We supply growers and small factories that move a lot of clean water at low pressure. Their old pumps are wearing out, and we want one pump with its own built-in electric motor that drops into the existing pipework.

1. Volume is 5,000 a year. It is a middle-priced product.
2. It delivers at least 1,500 l/min at 18 m of head, and runs without a time limit at any flow up to 2,000 l/min.
3. It handles clean water up to 70 °C and lifts cold water 5 m at 1,500 l/min. The customer's suction pipe has a foot valve. Wetted parts are rated for 10 bar.
4. Existing plinths have two M12 anchor bolts, 212 mm apart across the pump. The suction pipe's centre is 160 mm above the plinth and the delivery joint 370 mm above it. The suction joint lies 72 mm, and the bolts 27 mm, in front of the delivery pipe's centre line. Both joints need ISO 228 G4 female threads.
5. It is at most 600 mm long and 330 mm wide, and weighs at most 70 kg.
6. Supply is 400 V, 50 Hz, three-phase, from an existing starter with 20 A motor fuses, through a four-core cable 10 mm across. Running current is at most 18 A.
7. It stands in open sheds at up to 40 °C, splashed from any side, and is emptied before frost.
8. A 12 mm test finger reaches no moving or live part. Guards come off only with a tool.
9. One fitter can change the shaft seal without undoing a pipe. A rotor that has stuck over winter can be freed with a hand tool, covers on.
10. Bearings last 15,000 hours without greasing.
11. Our works is a foundry and machine shop that winds its own motors. Its ordinary lathes swing 300 mm, and it can cast aluminium into a laminated core only by gravity, not under pressure.

**Design reasoning**

**Speed decides the size**

Useful power at the duty point is 9.81 × 25 l/s × 18 m = 4.4 kW. At about 75% efficiency the shaft needs 5.9 kW, so a 5.5 kW motor is too small and I take 7.5 kW.

The width limit picks the speed. A four-pole motor at about 1,430 rpm is quieter, but needs an impeller of about 260 mm for this head. Add a 13 mm gap at the tongue and 8 mm walls on both sides, and over 300 mm is gone before there is any scroll passage, which needs about 60 mm on its wide side. That breaks 330 mm. With two poles, at about 2,860 rpm, a 140 mm impeller has a tip speed of 21 m/s, and 21² / 2g gives about 22 m against a closed valve. I expect about 21 m at 1,700 l/min, still to be tested.

Flow is high for the head, so the passages are wide: a 90 mm eye and 24 mm between the shrouds at the rim. In the eye the water moves at 25 l/s / 6,360 mm² = 3.9 m/s, which keeps the suction loss down. Six backward-curved vanes leave the rim at 31°.

An open impeller would be easier to cast, but its leakage depends on an axial gap set by a long stack of pieces. A closed one seals on a cylinder, with 0.25 mm of gap on the radius. Left alone, it pulls hard on the bearing: 0.2 N/mm² on a 100 mm circle is about 1.6 kN. A second ring behind the impeller, 90 mm across, with balance holes inside it, leaves only the ring between 90 and 100 mm unbalanced, about 300 N. I allow 600 N.

**Opening it without touching the pipes**

A front cover would give the shortest way to the seal, but the suction pipe screws into it. So the casing stays in the pipes and opens at the back. Six M10 bolts release bracket, motor, backplate and impeller together, and two notches take a lever. Together they weigh 44 kg, too much for one fitter's arms, so they hang from two cast eyes with 14 mm holes: one on the bracket's rim, one on the frame behind the terminal cover. The bracket's eye ends 146.5 mm from the shaft's axis, so it still swings in a 300 mm lathe. Impeller nut, impeller and seal then come off forward.

The casing is one cored sand casting in grey iron. It carries both G4 ports, the feet, a fill port on top and a drain near the lowest point of the scroll. Its walls are 10 to 12 mm, 8 mm at least. It swings more than 300 mm, so the ports and the rear register go on a vertical lathe. The backplate, also iron, sits in that register with an O-ring of 3.5 mm cord in a 2.75 mm space, squeezed by 21%.

Ring gaps are only as good as the centring. The backplate has 0.04 mm of radial play in the casing, and the bracket 0.04 mm on the backplate. Together the two fits allow 0.08 mm; bearing play and bending of the shaft take a little more of the 0.25 mm gap. The front bearing sits in the bracket, so the frame's joint hardly enters this sum.

A bought mechanical seal on a 24 mm shaft gets its working length from the impeller hub, which the nut draws against a shoulder. Drips meet a rubber slinger and leave through a window low in the bracket. A lip seal stands between them and the bearing. Three more windows let the frame bolts in, and through any of the four a finger could reach the slinger. A ring of 2 mm aluminium sheet, held inside the bracket by three M4 screws, shuts off all four; drips run out under its rim.

**Ten bar against an aluminium bracket**

At 10 bar the backplate pushes back with π × 107² × 1 N/mm² = 36 kN, or 6 kN a bolt. At 25 N m an M10 bolt clamps with about 12 kN. The backplate stands 0.05 mm proud, so the bracket clamps it and not just the casing. The bracket is A356, gravity die cast and aged, with solid lugs 14 mm thick. I estimate 80 N/mm² in the lugs against a yield of 140, and about 60 N/mm² in the casing's iron of 250. The lugs' figure leaves out preload: until they touch the casing, 12 kN a bolt bends them instead of 6, to as much as 160 N/mm². Nip, torque and lug thickness have to be worked out together before release. Both stresses also wait for a pressure test.

**The motor the works can make**

The frame could be a finned extrusion with a cheap die. But it also needs a flat deck for the terminal cover, posts for the terminal block, bolt bosses and a window for the leads, most of which would have to be machined or added afterwards. At 5,000 a year a die casting in A380 with four slides pays, and gives all of these. The stator core is shrunk in with 0.18 mm on the diameter. Aluminium grows about 10 millionths per degree more than steel, so at 110 °C above room temperature that grip is gone; a spring pin in a notch keeps the core from turning.

Motor makers usually press pure aluminium into the rotor. We can only pour, and A356 fills well by gravity but conducts just 40% as well as copper. I pay with section: 18 bars of 82 mm² and end rings of 420 mm². At 2,860 rpm the cage loses 7,500 × 140 / 2,860 = 370 W.

The two-pole field needs more iron than the 7 mm of sheet behind the bars, so the shaft has to carry flux. That rules out the common non-magnetic stainless steels. I use 430, which is magnetic and stands clean water.

The winding is rated for 1.1 times the load: 8.9 A a phase, 15.4 A in the line. Six leads pass through a silicone grommet to a six-stud block, linked in delta. Each lead has its own nut under the links, so the fitter never loosens it. The earth wire has its own post.

The front bearing is a 6307, held both ways. The rear one, a 6206, floats against a wave washer. Both are sealed and greased. I allow 400 N sideways at the impeller; its overhang and the rotor's weight make that about 600 N at the front bearing. With 600 N of thrust as well, this carries an equivalent 1.5 kN, and (33 / 1.5)³ million turns is about 60,000 hours.

A fan in glass-filled polypropylene blows along the fins under a moulded cowl. The middle hole of the grille is 10.5 mm across and faces an 8 mm hexagon socket in the shaft, 31 mm inside. The other holes are 7.5 mm square; the four next to the middle are left out, so that it keeps a sound rim. A plastic rear foot props the motor and isn't bolted down, so the motor can be drawn back.

Bearings, seals, fasteners, terminal block and gland are bought.

**Putting it together**

The wound, varnished stator is shrunk into the frame and pinned, and its leads are drawn out through the window. The cage is cast, the rotor shrunk on the shaft, ground and balanced. Rear bearing and bracket with the front bearing go on the shaft, and this passes into the stator from the front. Rear shield, window guard, slinger, backplate, seal and impeller follow, then casing, fan, cowl and foot. Terminals, cover, plugs and port caps come last.

**Check against the brief**

- *Flow and head:* to be tested; about 21 m expected at 1,700 l/min. Above that flow the pump takes more than 7.5 kW, about 8.1 kW at 2,200 l/min. It then lives on the winding's 10% allowance, so the temperature run belongs at 2,000 l/min, with 70 °C water in 40 °C air. The polyester film must stay below 130 °C.
- *Suction lift and 10 bar:* to be tested. The nitrile rubber suits 70 °C water.
- *Anchor bolts, pipe positions, G4 threads:* met. The bolt slots are 212 mm apart and 27 mm in front of the delivery centre line, the suction joint 72 mm in front and 160 mm up, the delivery joint 160 + 210 = 370 mm up; the threads are 32 mm long.
- *Size and mass:* met, at 540 mm long with its cap (limit 600), 293 mm wide (330) and 62 kg (70). The thick casing and long winding heads cost weight.
- *Supply:* 15.4 A calculated against 18 A, to be measured, as is the start on 20 A motor fuses. The gland takes 9 to 17 mm cable, but must be slackened before the cover lifts.
- *Splashing:* to be tested, with the frame's two 5 mm condensation drains open.
- *Fingers:* met. The covers of fan and terminals need a screwdriver. The grille's widest hole is 10.5 mm, and the fins at the cowl's front leave less than 11 mm. The bracket's four windows are over 20 mm wide and lead toward the smooth slinger, but the guard inside them leaves only about 6 mm at its rim (103 − 97), and the slinger is another 66 mm further in. The guard comes off only after the six casing bolts and its own screws.
- *Frost:* to be tested. The scroll drains to within about 2 mm of its floor, but shallow pools stay behind the impeller and in the suction port, with air above them.
- *Stuck rotor:* to be tested. A rotor that the motor can't start resists more than its starting torque, commonly about twice the rated 25 N m, and a hand on a screwdriver gives about 10. So the shaft has a hexagon socket for a long bit on a ratchet, used with the covers on and the supply off: 300 N on a 250 mm handle gives 75 N m. A 6 mm bit would pass the grille's other holes, but twists off at about 50 N m; the 8 mm bit needs the wider middle hole, which stays under 12 mm.
- *Seal change:* met only where there is room and a hoist, which the buyer has still to be asked about. The motor needs about 110 mm of free space behind it and a hoist with a two-legged sling, as the terminal cover sits where a single strap would go. The 44 kg balance about halfway between the two eyes, and legs of 300 mm clear the cover. Each leg pulls about 240 N, which puts less than 10 N/mm² on the eyes. The seal must never run dry, so the pump is filled before each first start.
- *Bearings:* fatigue life is ample, at about 60,000 hours against 15,000; grease life is to be tested.
- *Volume and works:* sand and gravity casting, turning and winding suit both. Who does the die casting, sheet punching and plastic moulding is still to be settled. Price is not costed, and has to be before tools are ordered.

design.py (build123d, millimetres) builds the pieces and their assembly, and ends with product, the parts list, where each made piece names the folder of its shop programs. Its other words: bodies: what moves as one, the first standing still; joins: how the copies of a body hold; joints: a tree, each at 0 in the pose drawn; loose: taken away before the rest moves; stops: copies that meet at the end of a range; order: each copy with the way it comes from, and how far; show: about six seconds of the product at work; comes_out: pulls right out; in_place: wound, tied or threaded where it sits; yearly: how many are made in a year; spec: the ratings, loads, sizes and flows of such a product; harnesses: wires and cables with their ends, holds and runs, cut to length. Part 1 of 2:

FILE: design.py
"""Close-coupled centrifugal pump: G4 ports, 7.5 kW two-pole motor with a service factor of 1.1.

It gives about 21 m of head at 1700 l/min, and 18 m at 2200 l/min, the end of its curve, where it takes about 8.1 kW.
Pieces that lie on the shaft have z along it, from the inlet to the fan, and y up.
"""
from functools import cache
from math import cos, degrees, log, radians, sin, sqrt, tan

from build123d import *


# Casing; its origin is where the outlet's axis crosses the shaft's
AXIS_HEIGHT, INLET_Z, OUTLET_Y, CASING_BACK = 160, -72, 210, 82
PORT_R, COLLAR_H = 68.5, 36
G4_D, G4_MINOR, G4_PITCH, G4_DEPTH, G4_RUN_OUT = 113.03, 110.2, 2.309, 32, 4  # ISO 228 G4; an R4 pipe end goes in 36
G38_D, G38_PITCH, G38_DEPTH, G38_SEAT, G38_DRILL, G38_DRILLED = 16.66, 1.337, 24, 27, 15.25, 44  # ISO 228 G3/8
DRUM_R = 120
REGISTER_R, REGISTER_DEPTH, THROAT_R = 107, 25, 73
TONGUE_R, TONGUE_ANGLE, TONGUE_NOSE = 83, 89, 10  # 13 clear of the impeller
CORED_PORT_R, CORED_BACK_R = 52.5, 104
WEEP_D, WEEP_Y, WEEP_Z, WEEP_DEPTH = 8.5, -90, 45, 25  # drains the room behind the impeller into the scroll
# Volute sections: angle, radius and z of the centre, outside radius
SPIRAL = [(120, 55, 12, 22), (90, 69, 12, 23), (45, 77, 11, 24), (0, 83, 10, 26), (-30, 88, 9, 29),
          (-60, 94, 7, 31.5), (-90, 100, 5, 34), (-120, 104, 3, 37), (-150, 106, 1, 40), (-180, 108, 0, 43)]
# Discharge neck sections: x and y of the centre, tilt, outside radius
NECK = [(-100, 43, -22, 44), (-77, 81, -37, 45), (-46, 112, -35, 46.5), (-21, 139, -20, 48), (-6, 170, 0, 52)]
# The core leaves walls of 10 to 12, and 8 at least: at 10 bar scroll and tongue bear about 60 N/mm2, a quarter of EN-GJL-250
SPIRAL_CORE = [(90, 67, 15, 13), (45, 75, 14.5, 15.5), (0, 82, 12.5, 17), (-30, 87, 11, 19.5), (-60, 93, 9, 22),
               (-90, 99, 6.5, 24), (-120, 103, 4.5, 26.5), (-150, 105.5, 2, 29), (-180, 107.5, 0.5, 32)]
NECK_WALL = 10
BOLT_R, BOLT_ANGLES, BOLT_DEPTH = 123, (0, 50, 130, 180, 240, 300), 25
FILL_X, FILL_Y, FILL_Z, FILL_BOSS_R = -115, 119, 5, 17
DRAIN_Y, DRAIN_Z, DRAIN_PAD = -114, -33, 31
FOOT_IN, FOOT_OUT, FOOT_FRONT, FOOT_BACK, FOOT_T, FOOT_STOCK = 76, 142, 41, 22, 13, 3.5
SLOT_SPAN, SLOT_W, SLOT_Z = 212, 14, -27  # for M12 anchor bolts
PLUG_AF, PLUG_L, FILL_HEAD, DRAIN_HEAD, PLUG_RING_T = 22, 13, 21, 7, 1.5
PLUG_RELIEF = (7.3, 3)  # radius and width
CAP_RIM_R, CAP_R, CAP_DEPTH, CAP_WALL = 59.5, 55.4, 22, 2

# Impeller, backplate and seal
IMPELLER_R, EYE_R, NECK_R, BACK_RING_R, RING_GAP = 70, 45, 50, 45, 0.25
IMPELLER_L, HUB_L, HUB_BORE, BACK_RING_Z = 70, 34, 18, 4
ENTRY_L, ENTRY_W = 1.5, 0.85  # 30 degree lead-in of the wear rings and the frame
RIM_FRONT, RIM_BACK, SHROUD_BEND = -41, -7, 16
VANES, VANE_T, VANE_ANGLE, VANE_RADII = 6, 4.5, 31, (26, 42, 69)
BALANCE_R, BALANCE_D, BALANCE_DEPTH, BALANCE_ANGLE = 30, 6, 16, -20
KEY_W, KEY_L, KEY_IN_SHAFT, KEY_IN_HUB, KEY_Z = 6, 25, 3.5, 2.8, -16.5  # DIN 6885
FLANGE_R, FLANGE_SUNK, NIP = 115, 4, 0.05  # the flange stands proud of the casing, so the bolts clamp it
PILOT_R, PILOT_L, RIM_SLIP = 104, 5, 0.04  # the spigot that centres the bracket
O_RING_Z, O_GROOVE_R, O_GROOVE_W = -12, 104.25, 4.8
SEAL_D, SEAT_D, SEAL_HEAD_L, SEAT_L, POCKET_Z = 24, 39, 25, 8, -7  # diameters to EN 12756
SEAL_FACE_R, BELLOWS_BORE, BELLOWS_R, BELLOWS_L, CUP_R, CUP_T = 12.75, 23, 14, 19, 17.5, 2.4

# Motor housing
BRACKET_L, RIM_R, RIM_T, LUG_R, LUG_T = 50, 125, 7, 13, 14
CONE_R, SOCKET_R, PRY_W, PRY_DEPTH, PRY_ANGLES = 121, 12, 16, 3, (75, 255)
GUARD_RADII, GUARD_T, GUARD_Z, GUARD_SCREW_R, GUARD_ANGLES = (40, 97), 2, 12.5, 49, (90, 210, 330)  # keeps fingers off the slinger
LIFT_D, LIFT_BRACKET_Y, LIFT_FRAME = 14, 132.5, (110, 205)  # eyes for a sling; the bracket still swings in a 300 mm lathe
BOLT_HOLE, TIE_HOLE = 11, 6.6  # for M10 and M6
FRAME_L, FRAME_R, BORE_R, SPIGOT_L, SLIP = 252, 85, 80, 5, 0.02
STOP_R, EDGE = 79, 0.6  # the bore in front of the stator, which stops it; chamfer of seats and spigots
DRIP_D, DRIP_X, DRIP_Z = 5, 4.75, (15, FRAME_L - 15)  # condensation drains between the lowest fins
TIE_R, TIE_ANGLES, TIE_LUG_R, TIE_LUG_T = 89, (90, 211, 329), 7.5, 7
TIE_BOSS_FRONT, TIE_BOSS_REAR, TIE_DEPTH = 11, 18, 15
FIN_ROWS, FIN_TIP, FIN_CROWN, FIN_T, FIN_DRAFT = (0, 9.5, 19, 29, 40, 51.5, 64), 99, 232, 2.1, 1.6
FIN_PADS = (27, 89)
DIE_STOCK = 0.5
COVER_Z, COVER_W, COVER_L, COVER_H, COVER_CROWN, COVER_WALL, COVER_DRAFT = 94, 138, 164, 74.5, 225, 2.5, 1
DECK_Y, GASKET_T, GASKET_GAP, COVER_FOOT = 66, 2, 1.5, 9
COVER_SCREWS, COVER_SEAT, COVER_TAP = (125, 151), 61, 10.5  # the screws are tightened to 1 Nm
GLAND_D, GLAND_HOLE, GLAND_AF, GLAND_Y, GLAND_Z = 25, 25.4, 30, 35, 26  # EN 60423 M25 x 1.5
GLAND_BORE, GLAND_MOUTH, GLAND_L = 17, 9.6, 36  # thickest cable, the seal as drawn closed down, length
PLATE_W, PLATE_L, PLATE_T, PLATE_Y, PLATE_Z, PLATE_SCREWS = 63, 72, 0.5, 6, 70.5, 64
PLATE_R, PLATE_HOLE = 2, 2.5
POST_Y, POST_TAP, BLOCK_Z, STUD_PITCH, BLOCK_T, BLOCK_SUNK = 96, 11.5, 85, 24, 12, 6
POSTS = [(0, BLOCK_Z - STUD_PITCH / 2), (0, BLOCK_Z + STUD_PITCH / 2), (0, 150)]  # block and earth screw
PROP_Y, PROP_L, PROP_FOOT, PROP_TOP, PROP_WALL = 347, 24, 63, 34, 3
PROP_H = AXIS_HEIGHT - FIN_TIP
PROP_INSET, PROP_T = 7, 5  # its screw, and the plate that this clamps
PIN_D, PIN_L, PIN_Z, NOTCH_W, NOTCH_DEPTH = 4, 8, 130, 4.6, 3.5  # keys the stator when the frame is hot
COWL_Z, COWL_WALL, COWL_CORNER = 370, 3, (0.906, 0.661)  # corner as a share of the half width
COWL_ROWS = [(0, 103.1), (9, 103.5), (74, 102.3), (96, 72)]  # z, half width
GRILLE_R, GRILLE_HOLE, GRILLE_PITCH, GRILLE_MIDDLE = 63, 7.5, 10, 10.5
CORNERS, COWL_NOTCH_R = (45, 135, 225, 315), 113
EAR_R, EAR_W, COWL_SCREW_R, WELL_R, WELL_WALL = 109.5, 16, 104, 5.5, 2

# Inside the motor
FRONT_BEARING, REAR_BEARING = (35, 80, 21), (30, 62, 16)  # 6307 and 6206
FRONT_SEAT_Z, WAVE_H = 17, 2.8  # the wave washer is 5.5 high when free
LIP_SEAL, LIP_SEAT_Z, NOSE_R, NOSE_Z = (35, 52, 7), 14.5, 31, 6.5  # DIN 3760 AS
STACK_L, STATOR_BORE_R, AIR_GAP, STATOR_SHRINK, ROTOR_SHRINK = 180, 43, 0.45, 0.18, 0.07
SLOTS, SLOT_AT, SLOT_R, SLOT_FLANK, LINER_T, LINER_CUFF = 24, 56.5, 5, 11.5, 0.25, 3
WEDGE_T, WEDGE_LEG, WEDGE_BEND = 0.35, 3.5, 0.4
WEDGE_AT = SLOT_AT - SLOT_R * sin(radians(180 / SLOTS)) - SLOT_FLANK * cos(radians(180 / SLOTS))
HEAD_GAP, HEAD_L, HEAD_R, PAPER_RADII, PAPER_W = 5, 44, 74, (56, 64.5), 37  # end windings, and the film between their three tiers
BARS, BAR_ROOT_R, SKEW, ROTOR_BORE, ROTOR_STOCK = 18, 26, 15, 38, 0.25
END_RING_R, END_RING_BORE_R, END_RING_H = 42, 23.5, 24
FAN_R, FAN_H, FAN_HUB_L, FAN_SEAT, FAN_FLAT, FAN_TIGHT, BLADES = 78, 40, 24, 25, 11, 0.1, 9
NUT_D, NUT_PITCH, THREAD_L = 16, 2, 28  # tightened to 40 Nm: 95 N/mm2 on the shaft's shoulder
TAIL_HEX, TAIL_HEX_DEPTH, TAIL_DRILL, TAIL_DRILLED = 8.1, 12, 8.3, 16  # socket for an 8 mm hexagon bit

# Wiring
LEAD_Z, LEAD_WINDOW, WINDOW_DRAFT = 27, (32, 14), 3  # the frame's window over the front winding head
LEAD_X, LEAD_BORE, GROMMET_LIP = 8, 6.5, 1.5  # each bore of the grommet grips three leads in a sleeve, 6.9 across
STUD_D, STUD_H, STUD_AF, STUD_COLLAR, STUD_NUT_H, STUD_HOLE = 5, 19, 8, 2, 4.7, 5.5
TERMINAL_T, WASHER_T, LOCK_T, LINK_W, LINK_T = 0.8, 1, 1.2, 10, 1  # ring terminals (DIN 46237), M5 washers, links
EARTH_SCREW_L = 12  # 8 of it in the frame's post
# Heights on the block: a lead lies on the collar under a nut of its own; link and supply lie on that nut, under a second one
LEAD_SEAT = BLOCK_T + STUD_COLLAR
LINK_SEAT = LEAD_SEAT + TERMINAL_T + WASHER_T + STUD_NUT_H
SUPPLY_SEAT = LINK_SEAT + LINK_T
# Studs to IEC 60034-8, the starts toward the gland: links across the block give delta, along the finishes star
STARTS, FINISHES = ("U1", "V1", "W1"), ("W2", "U2", "V2")
STUDS = {name: (side * STUD_PITCH / 2, k * STUD_PITCH) for side, row in ((1, STARTS), (-1, FINISHES)) for k, name in enumerate(row, -1)}
# Runs: the free length, then the corners that the wire is bent round, from the middle of the block's underside
SLEEVE_L, BREAKOUT, CORE_RISE = 39, (29, -51, 13), (37, 44, -3)
LEAD_RUNS = [(50, (42, -45, 16.5)), (81, (46, -44, 16.5)), (112, (50, -43, 16.5))]
CORE_RUNS = [(118, CORE_RISE, (49, 40, 24)), (93, CORE_RISE, (44.5, 44, 24)), (68, CORE_RISE, (40, 48, 24))]
EARTH_RUN = (139, (-42, 44, 3))

# Places along the shaft
FLANGE_Z, BRACKET_Z = CASING_BACK - FLANGE_SUNK, CASING_BACK
FRAME_Z = BRACKET_Z + BRACKET_L
SHIELD_Z = FRAME_Z + FRAME_L
HUB_Z = CASING_BACK + POCKET_Z - SEAT_L - SEAL_HEAD_L
SLINGER_Z, SLINGER_T, SLINGER_D, SLINGER_BORE = 84, 3, 62, 22
FRONT_BEARING_Z = BRACKET_Z + FRONT_SEAT_Z
STACK_Z = FRAME_Z + (FRAME_L - STACK_L) / 2
REAR_BEARING_Z = SHIELD_Z - SPIGOT_L
FAN_Z = SHIELD_Z + 22
PROP_Z = PROP_Y - PROP_INSET - FRAME_Z
# Shaft, from the impeller's shoulder: diameter and rear end of each step; bearing seats are k5
SHAFT_NOSE = 2 - HUB_L - THREAD_L
SHAFT_STEPS = [(NUT_D, 2 - HUB_L), (HUB_BORE - 0.02, 0), (SEAL_D, SLINGER_Z + SLINGER_T - HUB_Z),
               (FRONT_BEARING[0] + 0.01, FRONT_BEARING_Z + FRONT_BEARING[2] - HUB_Z), (45, STACK_Z - HUB_Z),
               (ROTOR_BORE + ROTOR_SHRINK, STACK_Z + STACK_L - HUB_Z), (36, REAR_BEARING_Z - HUB_Z),
               (REAR_BEARING[0] + 0.01, FAN_Z - HUB_Z), (FAN_SEAT, FAN_Z + FAN_HUB_L + 5 - HUB_Z)]
SHAFT_LEADS = {2: (0.7, 2), 3: (1.2, 2.5)}  # steps that a seal is pushed onto: depth and length of the lead-in
# The thread's relief, grooves (DIN 471) and the undercut at the impeller's shoulder: diameter, front side, width
SHAFT_GROOVES = [(13, -2 - HUB_L, 4), (33, FRONT_BEARING_Z - HUB_Z - 1.6, 1.6), (23.9, FAN_Z + FAN_HUB_L - HUB_Z, 1.3), (HUB_BORE - 0.6, -2, 2)]

UP = (Align.CENTER, Align.CENTER, Align.MIN)
DOWN = (Align.CENTER, Align.CENTER, Align.MAX)


def polar(r, angle):
    return r * cos(radians(angle)), r * sin(radians(angle))


def around(r, angles, z=0):
    return [Rot(0, 0, a) * Pos(r, 0, z) for a in angles]


def level(x, y, z):
    """A plane that faces up, on a piece that lies on the shaft."""
    return Plane((x, y, z), x_dir=(1, 0, 0), z_dir=(0, 1, 0))


def outline(*corners):
    """A polygon; a third number rounds that corner."""
    with BuildSketch() as sketch:
        with BuildLine():
            Polyline(*[c[:2] for c in corners], close=True)
        make_face()
        for u, v, radius in (c for c in corners if len(c) == 3):
            fillet(sketch.vertices().sort_by_distance((u, v, 0))[0], radius)
    return sketch.sketch


def revolved(*corners):
    """The solid of an outline of (radius, z) about z."""
    with BuildPart() as part:
        with BuildSketch(Plane.XZ):
            add(outline(*corners))
        revolve(axis=Axis.Z)
    return part.part


def ring(inner, outer, z0, z1):
    return revolved((inner, z0), (outer, z0), (outer, z1), (inner, z1))


def blended(a, b, radius):
    """Two bodies as one, with a fillet along the curves where they meet."""
    both = (a + b).solid()
    return both.fillet(radius, new_edges(a, b, combined=both).filter_by(GeomType.LINE, reverse=True))


def rims(part, *places):
    """The round edges at these (radius, z)."""
    return [e for e in part.edges().filter_by(GeomType.CIRCLE) for r, z in places if abs(e.radius - r) + abs(e.arc_center.Z - z) < 0.01]


def hexagon(across_flats, height):
    with BuildPart() as part:
        with BuildSketch():
            RegularPolygon(across_flats / 2, 6, major_radius=False)
        extrude(amount=height)
        r = across_flats / 2 - 0.5
        add(revolved((0, 0), (r + 4, 0), (r + 4, height - 2), (r, height), (0, height)), mode=Mode.INTERSECT)
    return part.part


# ---------------------------------------------------------------- Pump end

def volute(spiral, neck=(), inset=0):
    """A length of the spiral, and its run on to the outlet."""
    rows = [(*polar(r, a), z, a, size) for a, r, z, size in spiral] + [(x, y, 0, a - 180, size - inset) for x, y, a, size in neck]
    return Solid.make_loft([Wire.make_circle(size, Plane((x, y, z), x_dir=(*polar(-1, a), 0), z_dir=(*polar(1, a - 90), 0)))
                            for x, y, z, a, size in rows])


def foot():
    sole, top = -AXIS_HEIGHT - FOOT_STOCK, FOOT_T - AXIS_HEIGHT
    with BuildPart() as part:
        for z in (-FOOT_FRONT, 0, FOOT_BACK):  # sole with its outer and inner rib, drafted both ways
            with BuildSketch(Plane.XY.offset(z)):
                d = abs(z) * tan(radians(1.1))
                add(outline((FOOT_IN + d, sole + d), (FOOT_OUT - d, sole + d), (FOOT_OUT - d, top), (101 - d, -40 - d), (94 + d, -40 - d),
                            (FOOT_OUT - 7 + 1.5 * d, top - d, 3), (FOOT_IN + 9, top - d, 3), (49 - d, -115 - d), (40 + 3 * d, -115 - d), (FOOT_IN + d, top + d)))
        loft(ruled=True)
        with BuildSketch(Plane.ZY):
            add(outline((-32, top - 1), (-19, -126, 20), (-5, -35), (-50, -35), (-50, top - 1.4)))
        extrude(amount=FOOT_OUT + 1, both=True, mode=Mode.SUBTRACT)
        fillet(part.faces().sort_by(Axis.Z)[0].edges(), 1.5)
        with BuildSketch():  # web
            add(outline((FOOT_IN + 6, top - 2), (FOOT_OUT - 3, top - 2), (98, -42), (80, -42), (45, -116)))
        extrude(amount=3.5, both=True)
    return part.part


@cache
def casing_body():
    start, scroll = volute(SPIRAL[:4]), volute(SPIRAL[3:], NECK)
    collar = Rot(-90, 0, 0) * revolved((0, 142), (30, 142), (PORT_R, OUTLET_Y - COLLAR_H, 5), (PORT_R, OUTLET_Y), (0, OUTLET_Y))
    inlet = Rot(0, 0, 60) * revolved((0, INLET_Z), (PORT_R, INLET_Z), (77, 60), (0, 60))
    with BuildPart() as body:
        with BuildSketch(level(FILL_X + 15, FILL_Y, FILL_Z)):
            SlotCenterToCenter(30, 2 * FILL_BOSS_R)
        fill_boss = extrude(amount=-70, taper=-1.5, mode=Mode.PRIVATE)
        add(blended(inlet, blended(blended(scroll, collar, 10), fill_boss, 3), 7))
        add(start)
        add(revolved((0, 16), (87, 16), (DRUM_R + 0.5, 49, 8), (DRUM_R, CASING_BACK), (0, CASING_BACK)))
        for place in around(BOLT_R - 11, BOLT_ANGLES, CASING_BACK):  # bolt bosses; the long ones run into the scroll
            with BuildSketch(place):
                SlotCenterToCenter(22, 21)
            extrude(amount=-65 if place.position.X < 0 else -34, taper=-1)
        add([foot(), foot().mirror(Plane.YZ)])
        with BuildSketch(Plane.XY.offset(DRAIN_Z)):
            with Locations((0, DRAIN_Y)):
                RectangleRounded(DRAIN_PAD, DRAIN_PAD, 4)
        extrude(amount=-DRAIN_Z, taper=-2)
        with BuildSketch():  # gusset under the neck
            add(outline((58, 67), (24, 138), (0, 138), (0, 67)))
        extrude(amount=3, both=True, taper=10)
        for reach, depth in ((20, 48), (-3, -13)):  # the crotch under the neck is solid and backs the tongue
            with BuildSketch():
                add(outline((-45, 60), (reach, 60), (reach, 118, 8), (-45, 118)))
            extrude(amount=depth, taper=2)
        with BuildSketch():  # arrow that shows the rotation
            add(outline(polar(81, 73), polar(82, 84), polar(85, 84), polar(84, 94), polar(87, 94), polar(88, 84), polar(91, 84)))
        add(extrude(amount=20, dir=(0, 0, -1), mode=Mode.PRIVATE) & Pos(0, 0, -1.5) * start)
    return body.part


def tongue_nose():
    """The water round the tongue: it leaves a round nose with wide roots"""
    n, flank = TONGUE_NOSE, 18
    with BuildPart() as water:
        with BuildLine() as path:
            Line((n, -flank), (n, 0))
            bend = CenterArc((0, 0), n, 0, 90)
            PolarLine(bend @ 1, flank, direction=bend % 1)
        with BuildSketch(Plane.XZ.offset(flank)):
            with Locations((n + 28, 15)):
                RectangleRounded(56, 34, 13)
        sweep(path=path.line)
    return Pos(*polar(TONGUE_R + n, TONGUE_ANGLE)) * Rot(0, 0, 165) * water.part


@cache
def waterway():
    """The cored room of the casing"""
    nose = tongue_nose()
    with BuildPart() as room:
        add(revolved((0, INLET_Z), (CORED_PORT_R, INLET_Z), (CORED_PORT_R, -39), (EYE_R - 3, -33), (EYE_R - 3, -27), (NECK_R - 3, -26),
                     (NECK_R - 3, RING_Z + 2), (54, RING_Z + 2, 2), (61, -3, 4), (THROAT_R, -2.5, 3),
                     (THROAT_R, 39), (92, 40, 6), (CORED_BACK_R, 52, 6), (CORED_BACK_R, CASING_BACK), (0, CASING_BACK)))
        add(volute(SPIRAL_CORE, NECK, NECK_WALL))
        with Locations((-10, -6)):  # throat from the impeller's rim into the scroll
            add(revolved((0, 0), (90, 0, 10), (90, 33, 6), (0, 33)))
        add(nose)
        add(revolved((0, 152), (27, 152), (CORED_PORT_R, 173), (CORED_PORT_R, OUTLET_Y), (0, OUTLET_Y)), rotation=(-90, 0, 0))
    return room.part


def port(face, way, d=G4_D):
    """(radius, place) of a G4 port from its face inward: thread, run-out and shoulder."""
    end, wide = G4_DEPTH + G4_RUN_OUT, G4_D / 2 + 0.25
    steps = [(d / 2, 0), (d / 2, G4_DEPTH), (wide, G4_DEPTH), (wide, end - 1.5), (wide - 1, end), (CORED_PORT_R - 1, end)]
    return [(r, face + way * depth) for r, depth in steps]


NECK_BORE_R, NECK_BORE_Z, RING_Z = NECK_R + RING_GAP, HUB_Z - IMPELLER_L - 1.5, HUB_Z + RIM_FRONT - SHROUD_BEND
NECK_BORE = [(EYE_R, NECK_BORE_Z - 2), (EYE_R, NECK_BORE_Z), (NECK_BORE_R, NECK_BORE_Z), (NECK_BORE_R, RING_Z),
             (NECK_BORE_R + 2 * ENTRY_W, RING_Z + 2 * ENTRY_L)]
REGISTER = [(REGISTER_R, CASING_BACK - REGISTER_DEPTH), (REGISTER_R, FLANGE_Z - 2.5), (REGISTER_R + 1, FLANGE_Z),
            (FLANGE_R + 0.5, FLANGE_Z), (FLANGE_R + 0.5, CASING_BACK)]


def bore(profile):
    return revolved((0, profile[0][1]), *profile, (0, profile[-1][1]))


def make_casing():
    with BuildPart() as casing:
        add(casing_body())
        add(waterway(), mode=Mode.SUBTRACT)
        add([bore(port(INLET_Z, 1) + NECK_BORE), bore(REGISTER), Rot(-90, 0, 0) * bore(port(OUTLET_Y, -1))], mode=Mode.SUBTRACT)
        with Locations(level(FILL_X, FILL_Y, FILL_Z)):
            Cylinder(G38_SEAT / 2, 10, align=UP, mode=Mode.SUBTRACT)
        with Locations(around(BOLT_R, BOLT_ANGLES, CASING_BACK)):
            Hole(5, BOLT_DEPTH)
        with Locations((0, WEEP_Y, WEEP_Z)):
            Hole(WEEP_D / 2, WEEP_DEPTH)
        with Locations(level(FILL_X, FILL_Y, FILL_Z), Pos(0, DRAIN_Y, DRAIN_Z) * Rot(180, 0, 0)):
            CounterBoreHole(G38_DRILL / 2, G38_D / 2, G38_DEPTH, G38_DRILLED)
        with Locations(level(0, -AXIS_HEIGHT, 0)):
            Box(300, 100, 10, align=DOWN, mode=Mode.SUBTRACT)
        with BuildSketch(level(0, -AXIS_HEIGHT, SLOT_Z - 10)):
            with GridLocations(SLOT_SPAN, 0, 2, 1):
                SlotCenterToCenter(20, SLOT_W, rotation=90)
        extrude(amount=FOOT_T + 1, mode=Mode.SUBTRACT)
    return casing.part


def plug(head):
    with BuildPart() as part:
        add(hexagon(PLUG_AF, head))
        add(bore([(7.2, -PLUG_L), (G38_D / 2, 1.1 - PLUG_L), (G38_D / 2, 0)]))
        add(ring(PLUG_RELIEF[0], PLUG_AF, -PLUG_RELIEF[1], 0), mode=Mode.SUBTRACT)
    return part.part


def make_fill_plug():
    return plug(FILL_HEAD)


def make_drain_plug():
    return plug(DRAIN_HEAD)


def make_port_cap():
    """A tapered plug that wedges in the thread's crests, 0.6 tight at its rim."""
    r, w, taper = CAP_R, CAP_WALL, 0.5
    return revolved((r, 0), (CAP_RIM_R, 0), (CAP_RIM_R - 0.1, w), (r - w, w, 0.8), (r - w - taper, w - CAP_DEPTH, 1),
                    (0, w - CAP_DEPTH), (0, -CAP_DEPTH), (r - taper, -CAP_DEPTH, 2.5))


IMPELLER_DISH = [(40, BACK_RING_Z), (39, -10, 3), (19, -10, 4), (18, 0)]


def impeller_passages(reach, stock=0):
    """The eye and the channels between the vanes, out to a radius."""
    with BuildPart() as vanes:
        with BuildSketch() as vane:  # backward-curved, single curvature
            root, middle, tip = [polar(r, degrees(log(r / VANE_RADII[0]) / tan(radians(VANE_ANGLE)))) for r in VANE_RADII]
            with BuildLine() as camber:
                entry = TangentArc(root, middle, tangent=polar(1, 90 - VANE_ANGLE))
                TangentArc(middle, tip, tangent=entry % 1)
            SlotArc(camber.wire(), VANE_T)
        blade = extrude(vane.sketch, -60, mode=Mode.PRIVATE) & revolved((24, -5), (24, -16), (48, -56), (80, -56), (80, -5))
        with PolarLocations(0, VANES):
            add(blade)
    with BuildPart() as room:
        add(revolved((0, -IMPELLER_L), (EYE_R, -IMPELLER_L), (EYE_R, -36, SHROUD_BEND + 5), (reach, -36), (reach, -12),
                     (IMPELLER_R, -12), (27, -16, 22), (16 - 0.6 * stock, -HUB_L - stock), (0, -HUB_L - stock)))
        add(vanes.part, mode=Mode.SUBTRACT)
    return room.part


def make_impeller():
    with BuildPart() as impeller:
        add(bore([(NECK_R - ENTRY_W, -IMPELLER_L), (NECK_R, ENTRY_L - IMPELLER_L), (NECK_R, RIM_FRONT, SHROUD_BEND), (IMPELLER_R, RIM_FRONT),
                  (IMPELLER_R, RIM_BACK), (BACK_RING_R, RIM_BACK), (BACK_RING_R, BACK_RING_Z), *IMPELLER_DISH]))
        add(impeller_passages(IMPELLER_R + 10), mode=Mode.SUBTRACT)
        Hole(HUB_BORE / 2)
        Box(HUB_BORE / 2 + KEY_IN_HUB, KEY_W, HUB_L, align=(Align.MIN, Align.CENTER, Align.MAX), mode=Mode.SUBTRACT)
        with Locations((0, 0, IMPELLER_DISH[1][1])), PolarLocations(BALANCE_R, VANES, BALANCE_ANGLE):  # these relieve the thrust
            Hole(BALANCE_D / 2, BALANCE_DEPTH)
    return impeller.part


BACKPLATE_RIM = [(99, -27), (REGISTER_R - RIM_SLIP, -20), (REGISTER_R - RIM_SLIP, -FLANGE_SUNK), (FLANGE_R, -FLANGE_SUNK)]
BACKPLATE_PILOT = [(FLANGE_R, NIP), (PILOT_R - RIM_SLIP, NIP), (PILOT_R - RIM_SLIP, PILOT_L)]
BACKPLATE_REAR = [(97, PILOT_L), (95, -15, 6), (52, -15, 8), (31, 0, 5)]
SEAL_POCKET = [(14, 0), (14, POCKET_Z), (SEAT_D / 2, POCKET_Z), (SEAT_D / 2, -12.5), (SEAT_D / 2 + 0.6, -14)]
SEAL_ROOM = [(32, -14, 4), (41, -26), (41, -32)]
WEAR_RING = [(BACK_RING_R + RING_GAP, -32), (BACK_RING_R + RING_GAP, ENTRY_L - 45.5), (BACK_RING_R + RING_GAP + ENTRY_W, -45.5)]
BACKPLATE_FRONT = [(52, -45.5), (53, -27, 4)]


def make_backplate():
    with BuildPart() as plate:
        add(revolved(*BACKPLATE_RIM, *BACKPLATE_PILOT, *BACKPLATE_REAR, *SEAL_POCKET, *SEAL_ROOM, *WEAR_RING, *BACKPLATE_FRONT))
        add(ring(O_GROOVE_R, FLANGE_R, O_RING_Z - O_GROOVE_W / 2, O_RING_Z + O_GROOVE_W / 2), mode=Mode.SUBTRACT)
    return plate.part


def make_slinger():
    return ring(SLINGER_BORE / 2, SLINGER_D / 2, 0, SLINGER_T)


# ---------------------------------------------------------------- Motor housing

BOSS_END, CLIP_GROOVE_R, CLIP_GROOVE_W = 46, 41.75, 2.65  # DIN 472


def bracket_windows():
    """Windows in the cone for the three frame bolts, and a drain"""
    return [place * bore([(12.5, -45), (11, 0)]) for place in around(TIE_R + 2, (*TIE_ANGLES, 270), BRACKET_L - TIE_LUG_T)]


def bracket_casting(s=0):
    """s: stock on the faces that are turned."""
    seat, lip, face, end, lean = FRONT_BEARING[1] / 2, LIP_SEAL[1] / 2, NIP - s, BRACKET_L + SPIGOT_L, 0.3 * s
    with BuildPart() as part:
        with BuildSketch(Plane.XY.offset(face)) as rim:
            Circle(RIM_R)
            with Locations(around(BOLT_R, BOLT_ANGLES)):
                Circle(LUG_R)
            fillet([v for v in rim.vertices() if abs(Vector(v).length - RIM_R) < 0.01], 6)
        extrude(amount=RIM_T - face, taper=2)
        with BuildSketch(Plane.XY.offset(face)):
            with Locations(around(BOLT_R - 5, BOLT_ANGLES)):
                SlotCenterToCenter(10, 2 * LUG_R)
        extrude(amount=LUG_T - face, taper=2)
        Cylinder(109, 2 * LUG_T, mode=Mode.SUBTRACT)
        add(revolved((PILOT_R - s, face), (CONE_R, face), (CONE_R, RIM_T), (85.5, 45, 3), (FRAME_R, BRACKET_L + s),  # cone
                     (STOP_R - SLIP + s + lean, BRACKET_L + s), (STOP_R - SLIP + s, end), (75, end), (74.5, 47, 3), (53, 17.5, 3),
                     (45.5, 17.5, 2), (44.5, BOSS_END), (seat - s, BOSS_END), (seat - s - 4 * lean, FRONT_SEAT_Z + s), (35, FRONT_SEAT_Z + s),
                     (34.8, 16), (24, 16), (24 + lean, LIP_SEAT_Z - s), (lip - s - lean, LIP_SEAT_Z - s), (lip - s, NOSE_Z),
                     (NOSE_R, NOSE_Z, 1), (NOSE_R + 0.5, GUARD_Z, 1), (56, GUARD_Z, 6), (79, 44, 2), (102.4, 11.5, 3), (102.7, PILOT_L + 1),
                     (PILOT_R - s - lean, PILOT_L + 1 - s)))
        with Locations(around(BOLT_R, BOLT_ANGLES, LUG_T)):  # room for washer and socket
            add(bore([(SOCKET_R, 0, 1.5), (SOCKET_R + 0.5, 10)]), mode=Mode.SUBTRACT)
        with BuildSketch(Plane.XY.offset(PRY_DEPTH)):  # notches to lever the casing off its O-ring
            with Locations(around(RIM_R, PRY_ANGLES)):
                Rectangle(20, PRY_W)
        extrude(amount=-2 * PRY_DEPTH, taper=-10, mode=Mode.SUBTRACT)
        add(bracket_windows(), mode=Mode.SUBTRACT)
        with BuildSketch(Plane.XY.offset(face)):  # lifting eye
            with Locations((0, LIFT_BRACKET_Y - 5)):
                SlotCenterToCenter(10, 28, rotation=90)
        extrude(amount=LUG_T - face, taper=2)
        with Locations(around(GUARD_SCREW_R, GUARD_ANGLES, 15)):  # bosses for the guard's screws
            Cone(5, 4.7, 11, align=UP)
        with BuildSketch(Plane.XY.offset(BRACKET_L - TIE_LUG_T)):
            with Locations(around(TIE_R - 3, TIE_ANGLES)):
                SlotCenterToCenter(6, 2 * TIE_LUG_R)
        extrude(amount=TIE_LUG_T + s, taper=2)
    return part.part


def make_bracket():
    groove = FRONT_SEAT_Z + FRONT_BEARING[2]
    with BuildPart() as bracket:
        add(bracket_casting())
        chamfer(rims(bracket, (FRONT_BEARING[1] / 2, BOSS_END), (LIP_SEAL[1] / 2, NOSE_Z), (STOP_R - SLIP, BRACKET_L + SPIGOT_L),
                     (PILOT_R, NIP)), EDGE)
        add(ring(0, CLIP_GROOVE_R, groove, groove + CLIP_GROOVE_W), mode=Mode.SUBTRACT)
        with Locations(around(BOLT_R, BOLT_ANGLES)):
            Hole(BOLT_HOLE / 2)
        with Locations(around(TIE_R, TIE_ANGLES)):
            Hole(TIE_HOLE / 2)
        with Locations(around(GUARD_SCREW_R, GUARD_ANGLES, GUARD_Z)):
            Hole(2, 11)
        with Locations((0, LIFT_BRACKET_Y)):
            Hole(LIFT_D / 2)
    return bracket.part


def make_window_guard():
    """One ring shuts off all four windows; drips run out under its rim"""
    with BuildPart() as guard:
        add(ring(*GUARD_RADII, 0, GUARD_T))
        with Locations(around(GUARD_SCREW_R, GUARD_ANGLES)):
            Hole(2.25)
    return guard.part


def fin(y, z0, z1, nose=8, upright=True):
    """One tapered fin along x; the outermost upright ones stand on the side fins."""
    tip = FIN_TIP - FIN_CROWN + sqrt(FIN_CROWN**2 - y**2)
    root = abs(y) if upright and abs(y) == FIN_ROWS[-1] else sqrt((BORE_R + 1)**2 - y**2)
    half = FIN_T / 2 + (tip - root) * tan(radians(FIN_DRAFT))
    with BuildPart() as part:
        with BuildSketch():
            add(outline((root, y - half), (tip, y - FIN_T / 2, 0.7), (tip, y + FIN_T / 2, 0.7), (root, y + half)))
        extrude(amount=FRAME_L)
        with BuildSketch(Plane.XZ):
            add(outline((root, z0), (tip - 8, z0 + 1), (tip + 1, z0 + nose), (tip + 1, z1 - 1.2), (root, z1)))
        extrude(amount=FIN_TIP, both=True, mode=Mode.INTERSECT)
    return part.part


def frame_casting(s=0):
    """The frame with a solid barrel; s: stock on the faces that are machined."""
    rows = sorted({side * y for y in FIN_ROWS for side in (1, -1)})
    deck = COVER_Z - COVER_L / 2 - 0.3, COVER_Z + COVER_L / 2 + 0.3
    sides = [fin(y, 1, FRAME_L - 2, upright=False) for y in rows]
    under = [fin(y, 2, FRAME_L - 3) for y in rows]
    top = [fin(y, *span) for y in rows if y for span in ((deck[0] - 4.5, deck[0], 1.3), (deck[1], FRAME_L - 3))]
    tie_x, tie_y = polar(TIE_R, TIE_ANGLES[2])
    with BuildPart() as part:
        with BuildSketch(Plane.XY.offset(-s)):
            Circle(FRAME_R)
        extrude(amount=FRAME_L + 2 * s)
        for z, length in ((-s, TIE_BOSS_FRONT + s), (FRAME_L - TIE_BOSS_REAR, TIE_BOSS_REAR + s)):
            with BuildSketch(Plane.XY.offset(z)):  # bosses for the bolts of bracket and shield
                with Locations((tie_x - 3, tie_y), (3 - tie_x, tie_y)):
                    Rectangle(20, 12)
                with Locations((0, TIE_R - 2)):
                    Trapezoid(13, 16, 88)
            extrude(amount=length)
        with BuildSketch(level(0, DECK_Y, COVER_Z)):
            Rectangle(COVER_W + 2, COVER_L)
        extrude(amount=-2)
        for side in (1, -1):
            with BuildSketch(Plane((side * (COVER_W / 2 + 1), 57.75, COVER_Z), x_dir=(0, 0, 1), z_dir=(-side, 0, 0))):
                with GridLocations(COVER_SCREWS[1], 0, 2, 1):  # bosses for the cover's screws
                    Rectangle(9.5, 12.5)
            extrude(amount=14, taper=-3)
            with BuildSketch(Plane((side * (FIN_TIP + 0.5), 0, 0), x_dir=(0, 0, 1), z_dir=(-side, 0, 0))):
                with Locations([(z, 0) for z in FIN_PADS]):  # ejector pads on the middle fin
                    SlotOverall(10, 6)
            extrude(amount=17, taper=-2)
        with Locations([level(x, POST_Y, z) for x, z in POSTS]):
            Cone(6.5, 6, 14, align=DOWN)
        with Locations(level(0, -FIN_TIP, PROP_Z)):
            Cone(6, 6.4, 17, align=UP)
        with BuildSketch(level(0, LIFT_FRAME[0] + 16, LIFT_FRAME[1])):  # lifting eye
            RectangleRounded(6, 34, 2)
        extrude(amount=-45, taper=-1.5)
        add([Rot(0, 0, 90 * k) * f for k, bank in enumerate((sides, top, sides, under)) for f in bank])
    return part.part


FRAME_MOUTH = [(STOP_R + EDGE, 0), (STOP_R, EDGE)]
FRAME_BORE = [(STOP_R, STACK_Z - FRAME_Z), (BORE_R, STACK_Z - FRAME_Z), (BORE_R, FRAME_L - ENTRY_L), (BORE_R + ENTRY_W, FRAME_L)]


def lead_window():
    """Cored; a hook draws the winding's six leads out through it"""
    with BuildPart() as window:
        with BuildSketch(level(0, FRAME_R + 1, LEAD_Z)):
            SlotOverall(*LEAD_WINDOW)
        extrude(amount=HEAD_R - FRAME_R, taper=WINDOW_DRAFT)
    return window.part


def make_frame():
    with BuildPart() as frame:
        add(frame_casting())
        add([bore(FRAME_MOUTH + FRAME_BORE), lead_window()], mode=Mode.SUBTRACT)
        with Locations(around(TIE_R, TIE_ANGLES), around(TIE_R, TIE_ANGLES, FRAME_L)):
            Hole(3, TIE_DEPTH)
        with Locations(level(0, DECK_Y, COVER_Z)), GridLocations(*COVER_SCREWS, 2, 2):
            Hole(2.5, COVER_TAP)
        with Locations([level(x, POST_Y, z) for x, z in POSTS]):
            Hole(2.5, POST_TAP)
        with Locations(level(0, -FIN_TIP, PROP_Z)):
            Hole(3, TIE_DEPTH)
        with Locations(Plane.YZ), Locations(LIFT_FRAME):
            Hole(LIFT_D / 2)
        with Locations(level(0, FRAME_R, PIN_Z)):
            Hole(PIN_D / 2, 10)
        with Locations([level(DRIP_X, -FRAME_R, z) for z in DRIP_Z]):
            Hole(DRIP_D / 2, 10)
    return frame.part


def lead_bores():
    return [Solid.make_cylinder(LEAD_BORE / 2, POST_Y - HEAD_R, Plane((x, HEAD_R, LEAD_Z), z_dir=(0, 1, 0))) for x in (-LEAD_X, LEAD_X)]


def make_grommet():
    """Its flange lies on the barrel, and its bead snaps out under the window"""
    with BuildPart() as grommet:
        with BuildSketch(level(0, FRAME_R + 2, LEAD_Z)):
            SlotOverall(*LEAD_WINDOW)
            offset(amount=GROMMET_LIP)
        extrude(amount=HEAD_R - FRAME_R - 2, taper=2 * WINDOW_DRAFT)
        add(ring(STOP_R - GROMMET_LIP, FRAME_R + GROMMET_LIP, 0, FRAME_L), mode=Mode.INTERSECT)
        chamfer(grommet.faces().sort_by(Axis.Y)[0].edges(), 1)
        add(ring(STOP_R, FRAME_R, 0, FRAME_L) - lead_window(), mode=Mode.SUBTRACT)
        add(lead_bores(), mode=Mode.SUBTRACT)
    return grommet.part


REAR_FLOOR, SHIELD_H, TAIL_HOLE_R = REAR_BEARING[2] - SPIGOT_L + WAVE_H, 19, 15.5


def shield_casting(s=0):
    """s: stock on the faces that are turned"""
    seat, lean = REAR_BEARING[1] / 2, 0.5 * s
    with BuildPart() as part:
        with BuildSketch(Plane.XY.offset(TIE_LUG_T)):
            Circle(FRAME_R - 0.2)
            with Locations(around(TIE_R - 5, TIE_ANGLES)):
                SlotCenterToCenter(10, 2 * TIE_LUG_R)
            with Locations(around(EAR_R - 20, CORNERS)):  # ears that the cowl is screwed to
                RectangleRounded(40, EAR_W, 3)
        extrude(amount=-TIE_LUG_T - s, taper=-2)
        Cylinder(77, 20, mode=Mode.SUBTRACT)
        add(revolved((BORE_R - SLIP + s, -SPIGOT_L), (BORE_R - SLIP + s + lean, 0), (78, TIE_LUG_T), (66, SHIELD_H, 5),
                     (TAIL_HOLE_R, SHIELD_H), (TAIL_HOLE_R, REAR_FLOOR - s),
                     (seat - s - 3 * lean, REAR_FLOOR - s), (seat - s, -SPIGOT_L), (36, -SPIGOT_L), (37, 15, 2), (64, 15, 3), (74.6, 2, 3), (75, -SPIGOT_L)))
    return part.part


def make_rear_shield():
    with BuildPart() as shield:
        add(shield_casting())
        chamfer(rims(shield, (REAR_BEARING[1] / 2, -SPIGOT_L), (BORE_R - SLIP, -SPIGOT_L)), EDGE)
        with Locations(around(TIE_R, TIE_ANGLES)):
            Hole(TIE_HOLE / 2)
        with Locations(around(COWL_SCREW_R, CORNERS)):
            Hole(2)
    return shield.part


def cowl_body(rows):
    a, b = COWL_CORNER
    with BuildPart() as body:
        for z, half in rows:
            with BuildSketch(Plane.XY.offset(z)):
                with BuildLine() as quarter:
                    ThreePointArc((a * half, -b * half), (half, 0), (a * half, b * half))
                    Line((a * half, b * half), (b * half, a * half))
                    add([edge.rotate(Axis.Z, turn) for edge in quarter.edges() for turn in (90, 180, 270)])
                make_face()
        loft(ruled=True)
    return body.part


EAR_Z = SHIELD_Z + TIE_LUG_T - COWL_Z
COWL_ROOM = [(0, 100.6), (72.5, 99.3), (COWL_ROWS[-1][0] - COWL_WALL, 71)]


def cowl_wells(floor=EAR_Z + COWL_WALL, r=WELL_R):
    """The wells of the four screws, which open in the rear corners"""
    with BuildPart() as wells:
        with BuildSketch(Plane.XY.offset(floor)):
            with Locations(around(COWL_SCREW_R, CORNERS)):
                Circle(r)
                Rectangle(r + 1, 2 * r, align=(Align.MIN, Align.CENTER))
        extrude(amount=70, taper=-0.5)
    return wells.part


def cowl_notches():
    with BuildPart() as notches:
        with BuildSketch(Plane.XY.offset(69)):
            with Locations(around(COWL_NOTCH_R, CORNERS)):
                Rectangle(8, 13)
        extrude(amount=15, taper=-1)
    return notches.part


def make_cowl():
    steps = [GRILLE_PITCH * k for k in range(-6, 7)]
    with BuildPart() as cowl:
        add(cowl_body(COWL_ROWS))
        add(cowl_body(COWL_ROOM) - cowl_wells(EAR_Z, WELL_R + WELL_WALL), mode=Mode.SUBTRACT)
        add([cowl_wells(), cowl_notches()], mode=Mode.SUBTRACT)
        with Locations(around(COWL_SCREW_R, CORNERS, EAR_Z)):
            Hole(2.5, COWL_WALL)
        with BuildSketch(Plane.XY.offset(COWL_ROWS[-1][0])):
            with Locations([(x, y) for x in steps for y in steps if GRILLE_PITCH**2 < x * x + y * y < GRILLE_R**2]):
                Rectangle(GRILLE_HOLE, GRILLE_HOLE)
        extrude(amount=-COWL_WALL, taper=2, mode=Mode.SUBTRACT)
        with Locations((0, 0, COWL_ROWS[-1][0])):  # a hexagon bit reaches the shaft through the middle hole
            Cone(GRILLE_MIDDLE / 2 - 0.1, GRILLE_MIDDLE / 2, COWL_WALL, align=DOWN, mode=Mode.SUBTRACT)
    return cowl.part


def prop_well():
    """The channel up the back of the rear foot, and the hole for its screw"""
    with BuildPart() as well:
        with BuildSketch():
            RectangleRounded(14, 2 * PROP_INSET + 14, 2)
        extrude(amount=PROP_H - PROP_T, taper=0.5)
        with Locations((0, -PROP_INSET)):
            Cylinder(TIE_HOLE / 2, PROP_H + 1, align=UP)
    return well.part


def make_rear_foot():
    """Origin on the floor under its back; the pockets open toward the pump."""
    lean, w = (PROP_FOOT - PROP_TOP) / 2 / PROP_H, PROP_WALL
    with BuildPart() as prop:
        with BuildSketch(Plane.XZ):
            add(outline((0, 0), (PROP_FOOT / 2, 0, 2), (PROP_TOP / 2, PROP_H), (14.5, PROP_H), (14.5, PROP_H + 6),
                        (11, PROP_H + 6), (11, PROP_H), (0, PROP_H)))  # tongues between the fins
            mirror(about=Plane.YZ)
        extrude(amount=PROP_L, taper=0.5)
        with BuildSketch(Plane.XZ.offset(w)):
            add(outline((1.3, w, 1), (PROP_FOOT / 2 - w - lean * w, w, 1), (PROP_TOP / 2 - w + lean * w, PROP_H - w, 1), (1.3, PROP_H - w, 1)))
            mirror(about=Plane.YZ)
        extrude(amount=PROP_L, taper=-0.5, mode=Mode.SUBTRACT)
        with BuildSketch(Plane.XZ.offset(1)):  # wall round the screw's channel
            with Locations((0, PROP_H / 2)):
                Rectangle(18.5, PROP_H - w)
        extrude(amount=PROP_INSET + 8, taper=0.5)
        add(prop_well(), mode=Mode.SUBTRACT)
    return prop.part


# ---------------------------------------------------------------- Terminal box; z is up, y along the shaft

def saddle(lift):
    """All that lies under the frame's deck and barrel, raised by lift; the deck is z = 0."""
    with BuildPart() as part:
        with BuildSketch(Plane.XZ):
            with Locations((0, -DECK_Y)):
                Circle(FRAME_R + lift)
                Rectangle(400, 2 * (DECK_Y + lift))
        extrude(amount=200, both=True)
    return part.part


def make_gasket():
    with BuildPart() as gasket:
        with BuildSketch():
            RectangleRounded(COVER_W - 0.4, COVER_L - 0.4, 5.8)
            RectangleRounded(COVER_W - 20, COVER_L - 12, 8, mode=Mode.SUBTRACT)
            with GridLocations(COVER_SCREWS[0] - 3, COVER_SCREWS[1] - 3, 2, 2):  # pads under the screws' wells
                Rectangle(12, 12)
            with GridLocations(COVER_W, COVER_L, 2, 2):  # notches for the cover's feet and screws
                RectangleRounded(2 * COVER_FOOT + 1, 2 * COVER_FOOT + 1, 3, mode=Mode.SUBTRACT)
        extrude(amount=30)
        add(saddle(GASKET_T), mode=Mode.INTERSECT)
        add(saddle(0), mode=Mode.SUBTRACT)
    return gasket.part


def crown(rise):
    return Plane.XZ * Pos(0, COVER_H - COVER_CROWN) * ring(0, COVER_CROWN + rise, -COVER_L, COVER_L)

def cover_body(inset):
    with BuildPart() as body:
        with BuildSketch():
            RectangleRounded(COVER_W - 2 * inset, COVER_L - 2 * inset, 5 - inset)
        extrude(amount=COVER_H + 1, taper=COVER_DRAFT)
        add(crown(-inset), mode=Mode.INTERSECT)
        fillet(body.faces().sort_by(Axis.Z)[-1].edges(), 3.5 - inset)
        with BuildSketch(Plane.XY.offset(COVER_SEAT - 1.4 * inset)):  # seats of the corner screws
            with GridLocations(COVER_W, COVER_L, 2, 2):
                RectangleRounded(23 + 2 * inset, 23 + 2 * inset, 5.5 + inset)
        extrude(amount=20, taper=-2, mode=Mode.SUBTRACT)
        with BuildSketch(Plane.XY.offset(PLATE_Z - inset)):  # recess of the rating plate
            with Locations((0, PLATE_Y)):
                RectangleRounded(PLATE_W + 1 + 2 * inset, PLATE_L + 1 + 2 * inset, 2 + inset)
        extrude(amount=10, taper=-3, mode=Mode.SUBTRACT)
    return body.part


def cover_room():
    """A wall down to the gasket shuts each screw out of the sealed room"""
    with BuildPart() as walls:
        for size, lean, mode in ((26, -0.5, Mode.ADD), (22.5, 0.5, Mode.SUBTRACT)):
            with BuildSketch():
                with GridLocations(COVER_W, COVER_L, 2, 2):
                    RectangleRounded(size, size, size / 2 - 6)
            extrude(amount=COVER_SEAT - 2, taper=lean, mode=mode)
    return Part((cover_body(COVER_WALL) - walls.part).solids())


DECK = Pos(0, FRAME_Z + COVER_Z, AXIS_HEIGHT + DECK_Y)
LID = DECK * Pos(0, 0, GASKET_GAP)
GLAND_SEAT = Pos(COVER_W / 2, GLAND_Y) * Rot(0, -COVER_DRAFT, 0) * Pos(0, 0, GLAND_Z) * Rot(0, 90, 30)
PLATE_HOLES = [(0, PLATE_Y + side * PLATE_SCREWS / 2, PLATE_Z) for side in (1, -1)]


def make_terminal_cover():
    with BuildPart() as cover:
        with BuildSketch(Plane.XY.offset(COVER_SEAT)):  # two fine ridges along the crown
            with GridLocations(102, 0, 2, 1):
                Rectangle(1.2, 130)
        extrude(amount=20)
        add(crown(0.5), mode=Mode.INTERSECT)
        add(cover_body(0))
        add(cover_room(), mode=Mode.SUBTRACT)
        with Locations((0, 0, -GASKET_GAP)):
            add(saddle(GASKET_GAP), mode=Mode.SUBTRACT)
        with BuildSketch():  # the corners stand on the frame when the gasket is squeezed by a quarter
            RectangleRounded(COVER_W, COVER_L, 5)
            offset(amount=-COVER_WALL, mode=Mode.SUBTRACT)
            Rectangle(COVER_W - 2 * COVER_FOOT, COVER_L, mode=Mode.SUBTRACT)
            Rectangle(COVER_W, COVER_L - 2 * COVER_FOOT, mode=Mode.SUBTRACT)
        extrude(amount=-GASKET_GAP)
        with Locations((0, 0, COVER_SEAT)), GridLocations(*COVER_SCREWS, 2, 2):
            Hole(2.65, 4)
        with Locations(Plane.YZ.offset(COVER_W / 2)), Locations((GLAND_Y, GLAND_Z)):
            Hole(GLAND_HOLE / 2, 5)
        with Locations(PLATE_HOLES):
            Cone(2.5, 2.7, 8.5, align=DOWN)
            Hole(0.85, 6.6)
    return cover.part


def make_rating_plate():
    with BuildPart() as plate:
        with BuildSketch():
            RectangleRounded(PLATE_W, PLATE_L, PLATE_R)
            with GridLocations(0, PLATE_SCREWS, 1, 2):
                Circle(PLATE_HOLE / 2, mode=Mode.SUBTRACT)
        extrude(amount=PLATE_T)
    return plate.part


# ---------------------------------------------------------------- Stator, rotor and fan

def stator_slot(inset, flank=SLOT_FLANK):
    """A round-bottomed slot between parallel teeth."""
    r, lean = SLOT_R - inset, 180 / SLOTS
    x, y = polar(r, 90 + lean)
    run, drop = polar(flank, lean)
    with BuildSketch() as slot:
        with BuildLine():
            ThreePointArc((SLOT_AT + x, -y), (SLOT_AT + r, 0), (SLOT_AT + x, y))
            Polyline((SLOT_AT + x, y), (SLOT_AT + x - run, y - drop), (SLOT_AT + x - run, drop - y), (SLOT_AT + x, -y))
        make_face()
    return slot.sketch


def make_stator_core():
    with BuildPart() as core:
        with BuildSketch():
            Circle(BORE_R + STATOR_SHRINK / 2)
            Circle(STATOR_BORE_R, mode=Mode.SUBTRACT)
            with PolarLocations(0, SLOTS):
                add(stator_slot(0), mode=Mode.SUBTRACT)
            with PolarLocations(STATOR_BORE_R, SLOTS):
                Rectangle(6, 2.8, mode=Mode.SUBTRACT)
            with Locations((0, BORE_R)):
                Rectangle(NOTCH_W, 2 * NOTCH_DEPTH, mode=Mode.SUBTRACT)
        extrude(amount=STACK_L)
    return core.part


def slot_mouth(inset):
    """The corners of the lined slot's narrow end, as far as the wedge's legs reach."""
    lean, floor, bend = 180 / SLOTS, WEDGE_AT + inset, WEDGE_BEND + WEDGE_T - inset
    x, y = polar(SLOT_R - LINER_T - inset, 90 + lean)
    run, drop = polar(SLOT_FLANK - WEDGE_LEG, lean)
    tip, half = SLOT_AT + x - run, y - (SLOT_AT + x - floor) * tan(radians(lean))
    return (tip, y - drop), (floor, half, bend), (floor, -half, bend), (tip, drop - y)


def make_slot_wedge():
    """A U that closes the slot; its legs lap the liner, so the wire is over 3 from bare iron."""
    with BuildPart() as wedge:
        with BuildSketch():
            add(outline(*slot_mouth(0)))
            add(outline(*slot_mouth(WEDGE_T)), mode=Mode.SUBTRACT)
        extrude(amount=STACK_L + 2 * LINER_CUFF)
    return wedge.part


def make_slot_liner():
    with BuildPart() as liner:
        with BuildSketch():
            add(stator_slot(0))
            add(stator_slot(LINER_T, SLOT_FLANK + 1), mode=Mode.SUBTRACT)
        extrude(amount=STACK_L + 2 * LINER_CUFF)
    return liner.part


def phase_paper(r):
    return ring(r, r + LINER_T, 0, PAPER_W)


def make_inner_phase_paper():
    return phase_paper(PAPER_RADII[0])


def make_outer_phase_paper():
    return phase_paper(PAPER_RADII[1])


PAPER_Z = (-HEAD_L, STACK_L + HEAD_L - PAPER_W)


def make_winding():
    """The room that the enamelled wire of all three phases fills, with its lacing"""
    with BuildPart() as winding:
        with BuildSketch(Plane.XY.offset(-12)):
            with PolarLocations(0, SLOTS):
                add(stator_slot(LINER_T, SLOT_FLANK - WEDGE_LEG) + outline(*slot_mouth(WEDGE_T)))
        extrude(amount=STACK_L + 24)
        head = revolved((48.5, -HEAD_GAP), (HEAD_R, -HEAD_GAP, 4), (HEAD_R, -24, 8), (63, -HEAD_L, 4), (49, -HEAD_L, 4))
        add([head, head.mirror(Plane.XY.offset(STACK_L / 2))])
        add([Pos(0, 0, z) * phase_paper(r) for r in PAPER_RADII for z in PAPER_Z], mode=Mode.SUBTRACT)
    return winding.part


@cache
def rotor_bars():
    slot = outline((BAR_ROOT_R, -1.45), (39, -3.75), (41.6, -1.75), (41.6, 1.75), (39, 3.75), (BAR_ROOT_R, 1.45)).wire()
    bar = Solid.make_loft([Pos(0, 0, STACK_L * k / 2) * Rot(0, 0, SKEW * k / 2) * slot for k in range(3)])
    return [Rot(0, 0, 360 * k / BARS) * bar for k in range(BARS)]


def rotor_stack(s):
    """s: stock on the outside."""
    with BuildPart() as core:
        add(ring(ROTOR_BORE / 2, STATOR_BORE_R - AIR_GAP + s, 0, STACK_L))
        add(rotor_bars(), mode=Mode.SUBTRACT)
    return core.part


def make_rotor_core():
    return rotor_stack(0)


def end_rings():
    """420 mm2 each; the rotor is balanced by drilling them."""
    end = revolved((END_RING_BORE_R, 0), (END_RING_R, 0), (END_RING_R - 0.9, -END_RING_H, 1.5), (END_RING_BORE_R + 0.9, -END_RING_H, 1.5))
    return end, end.mirror(Plane.XY.offset(STACK_L / 2))


def make_rotor_cage():
    with BuildPart() as cage:
        add([*end_rings(), *rotor_bars()])
    return cage.part
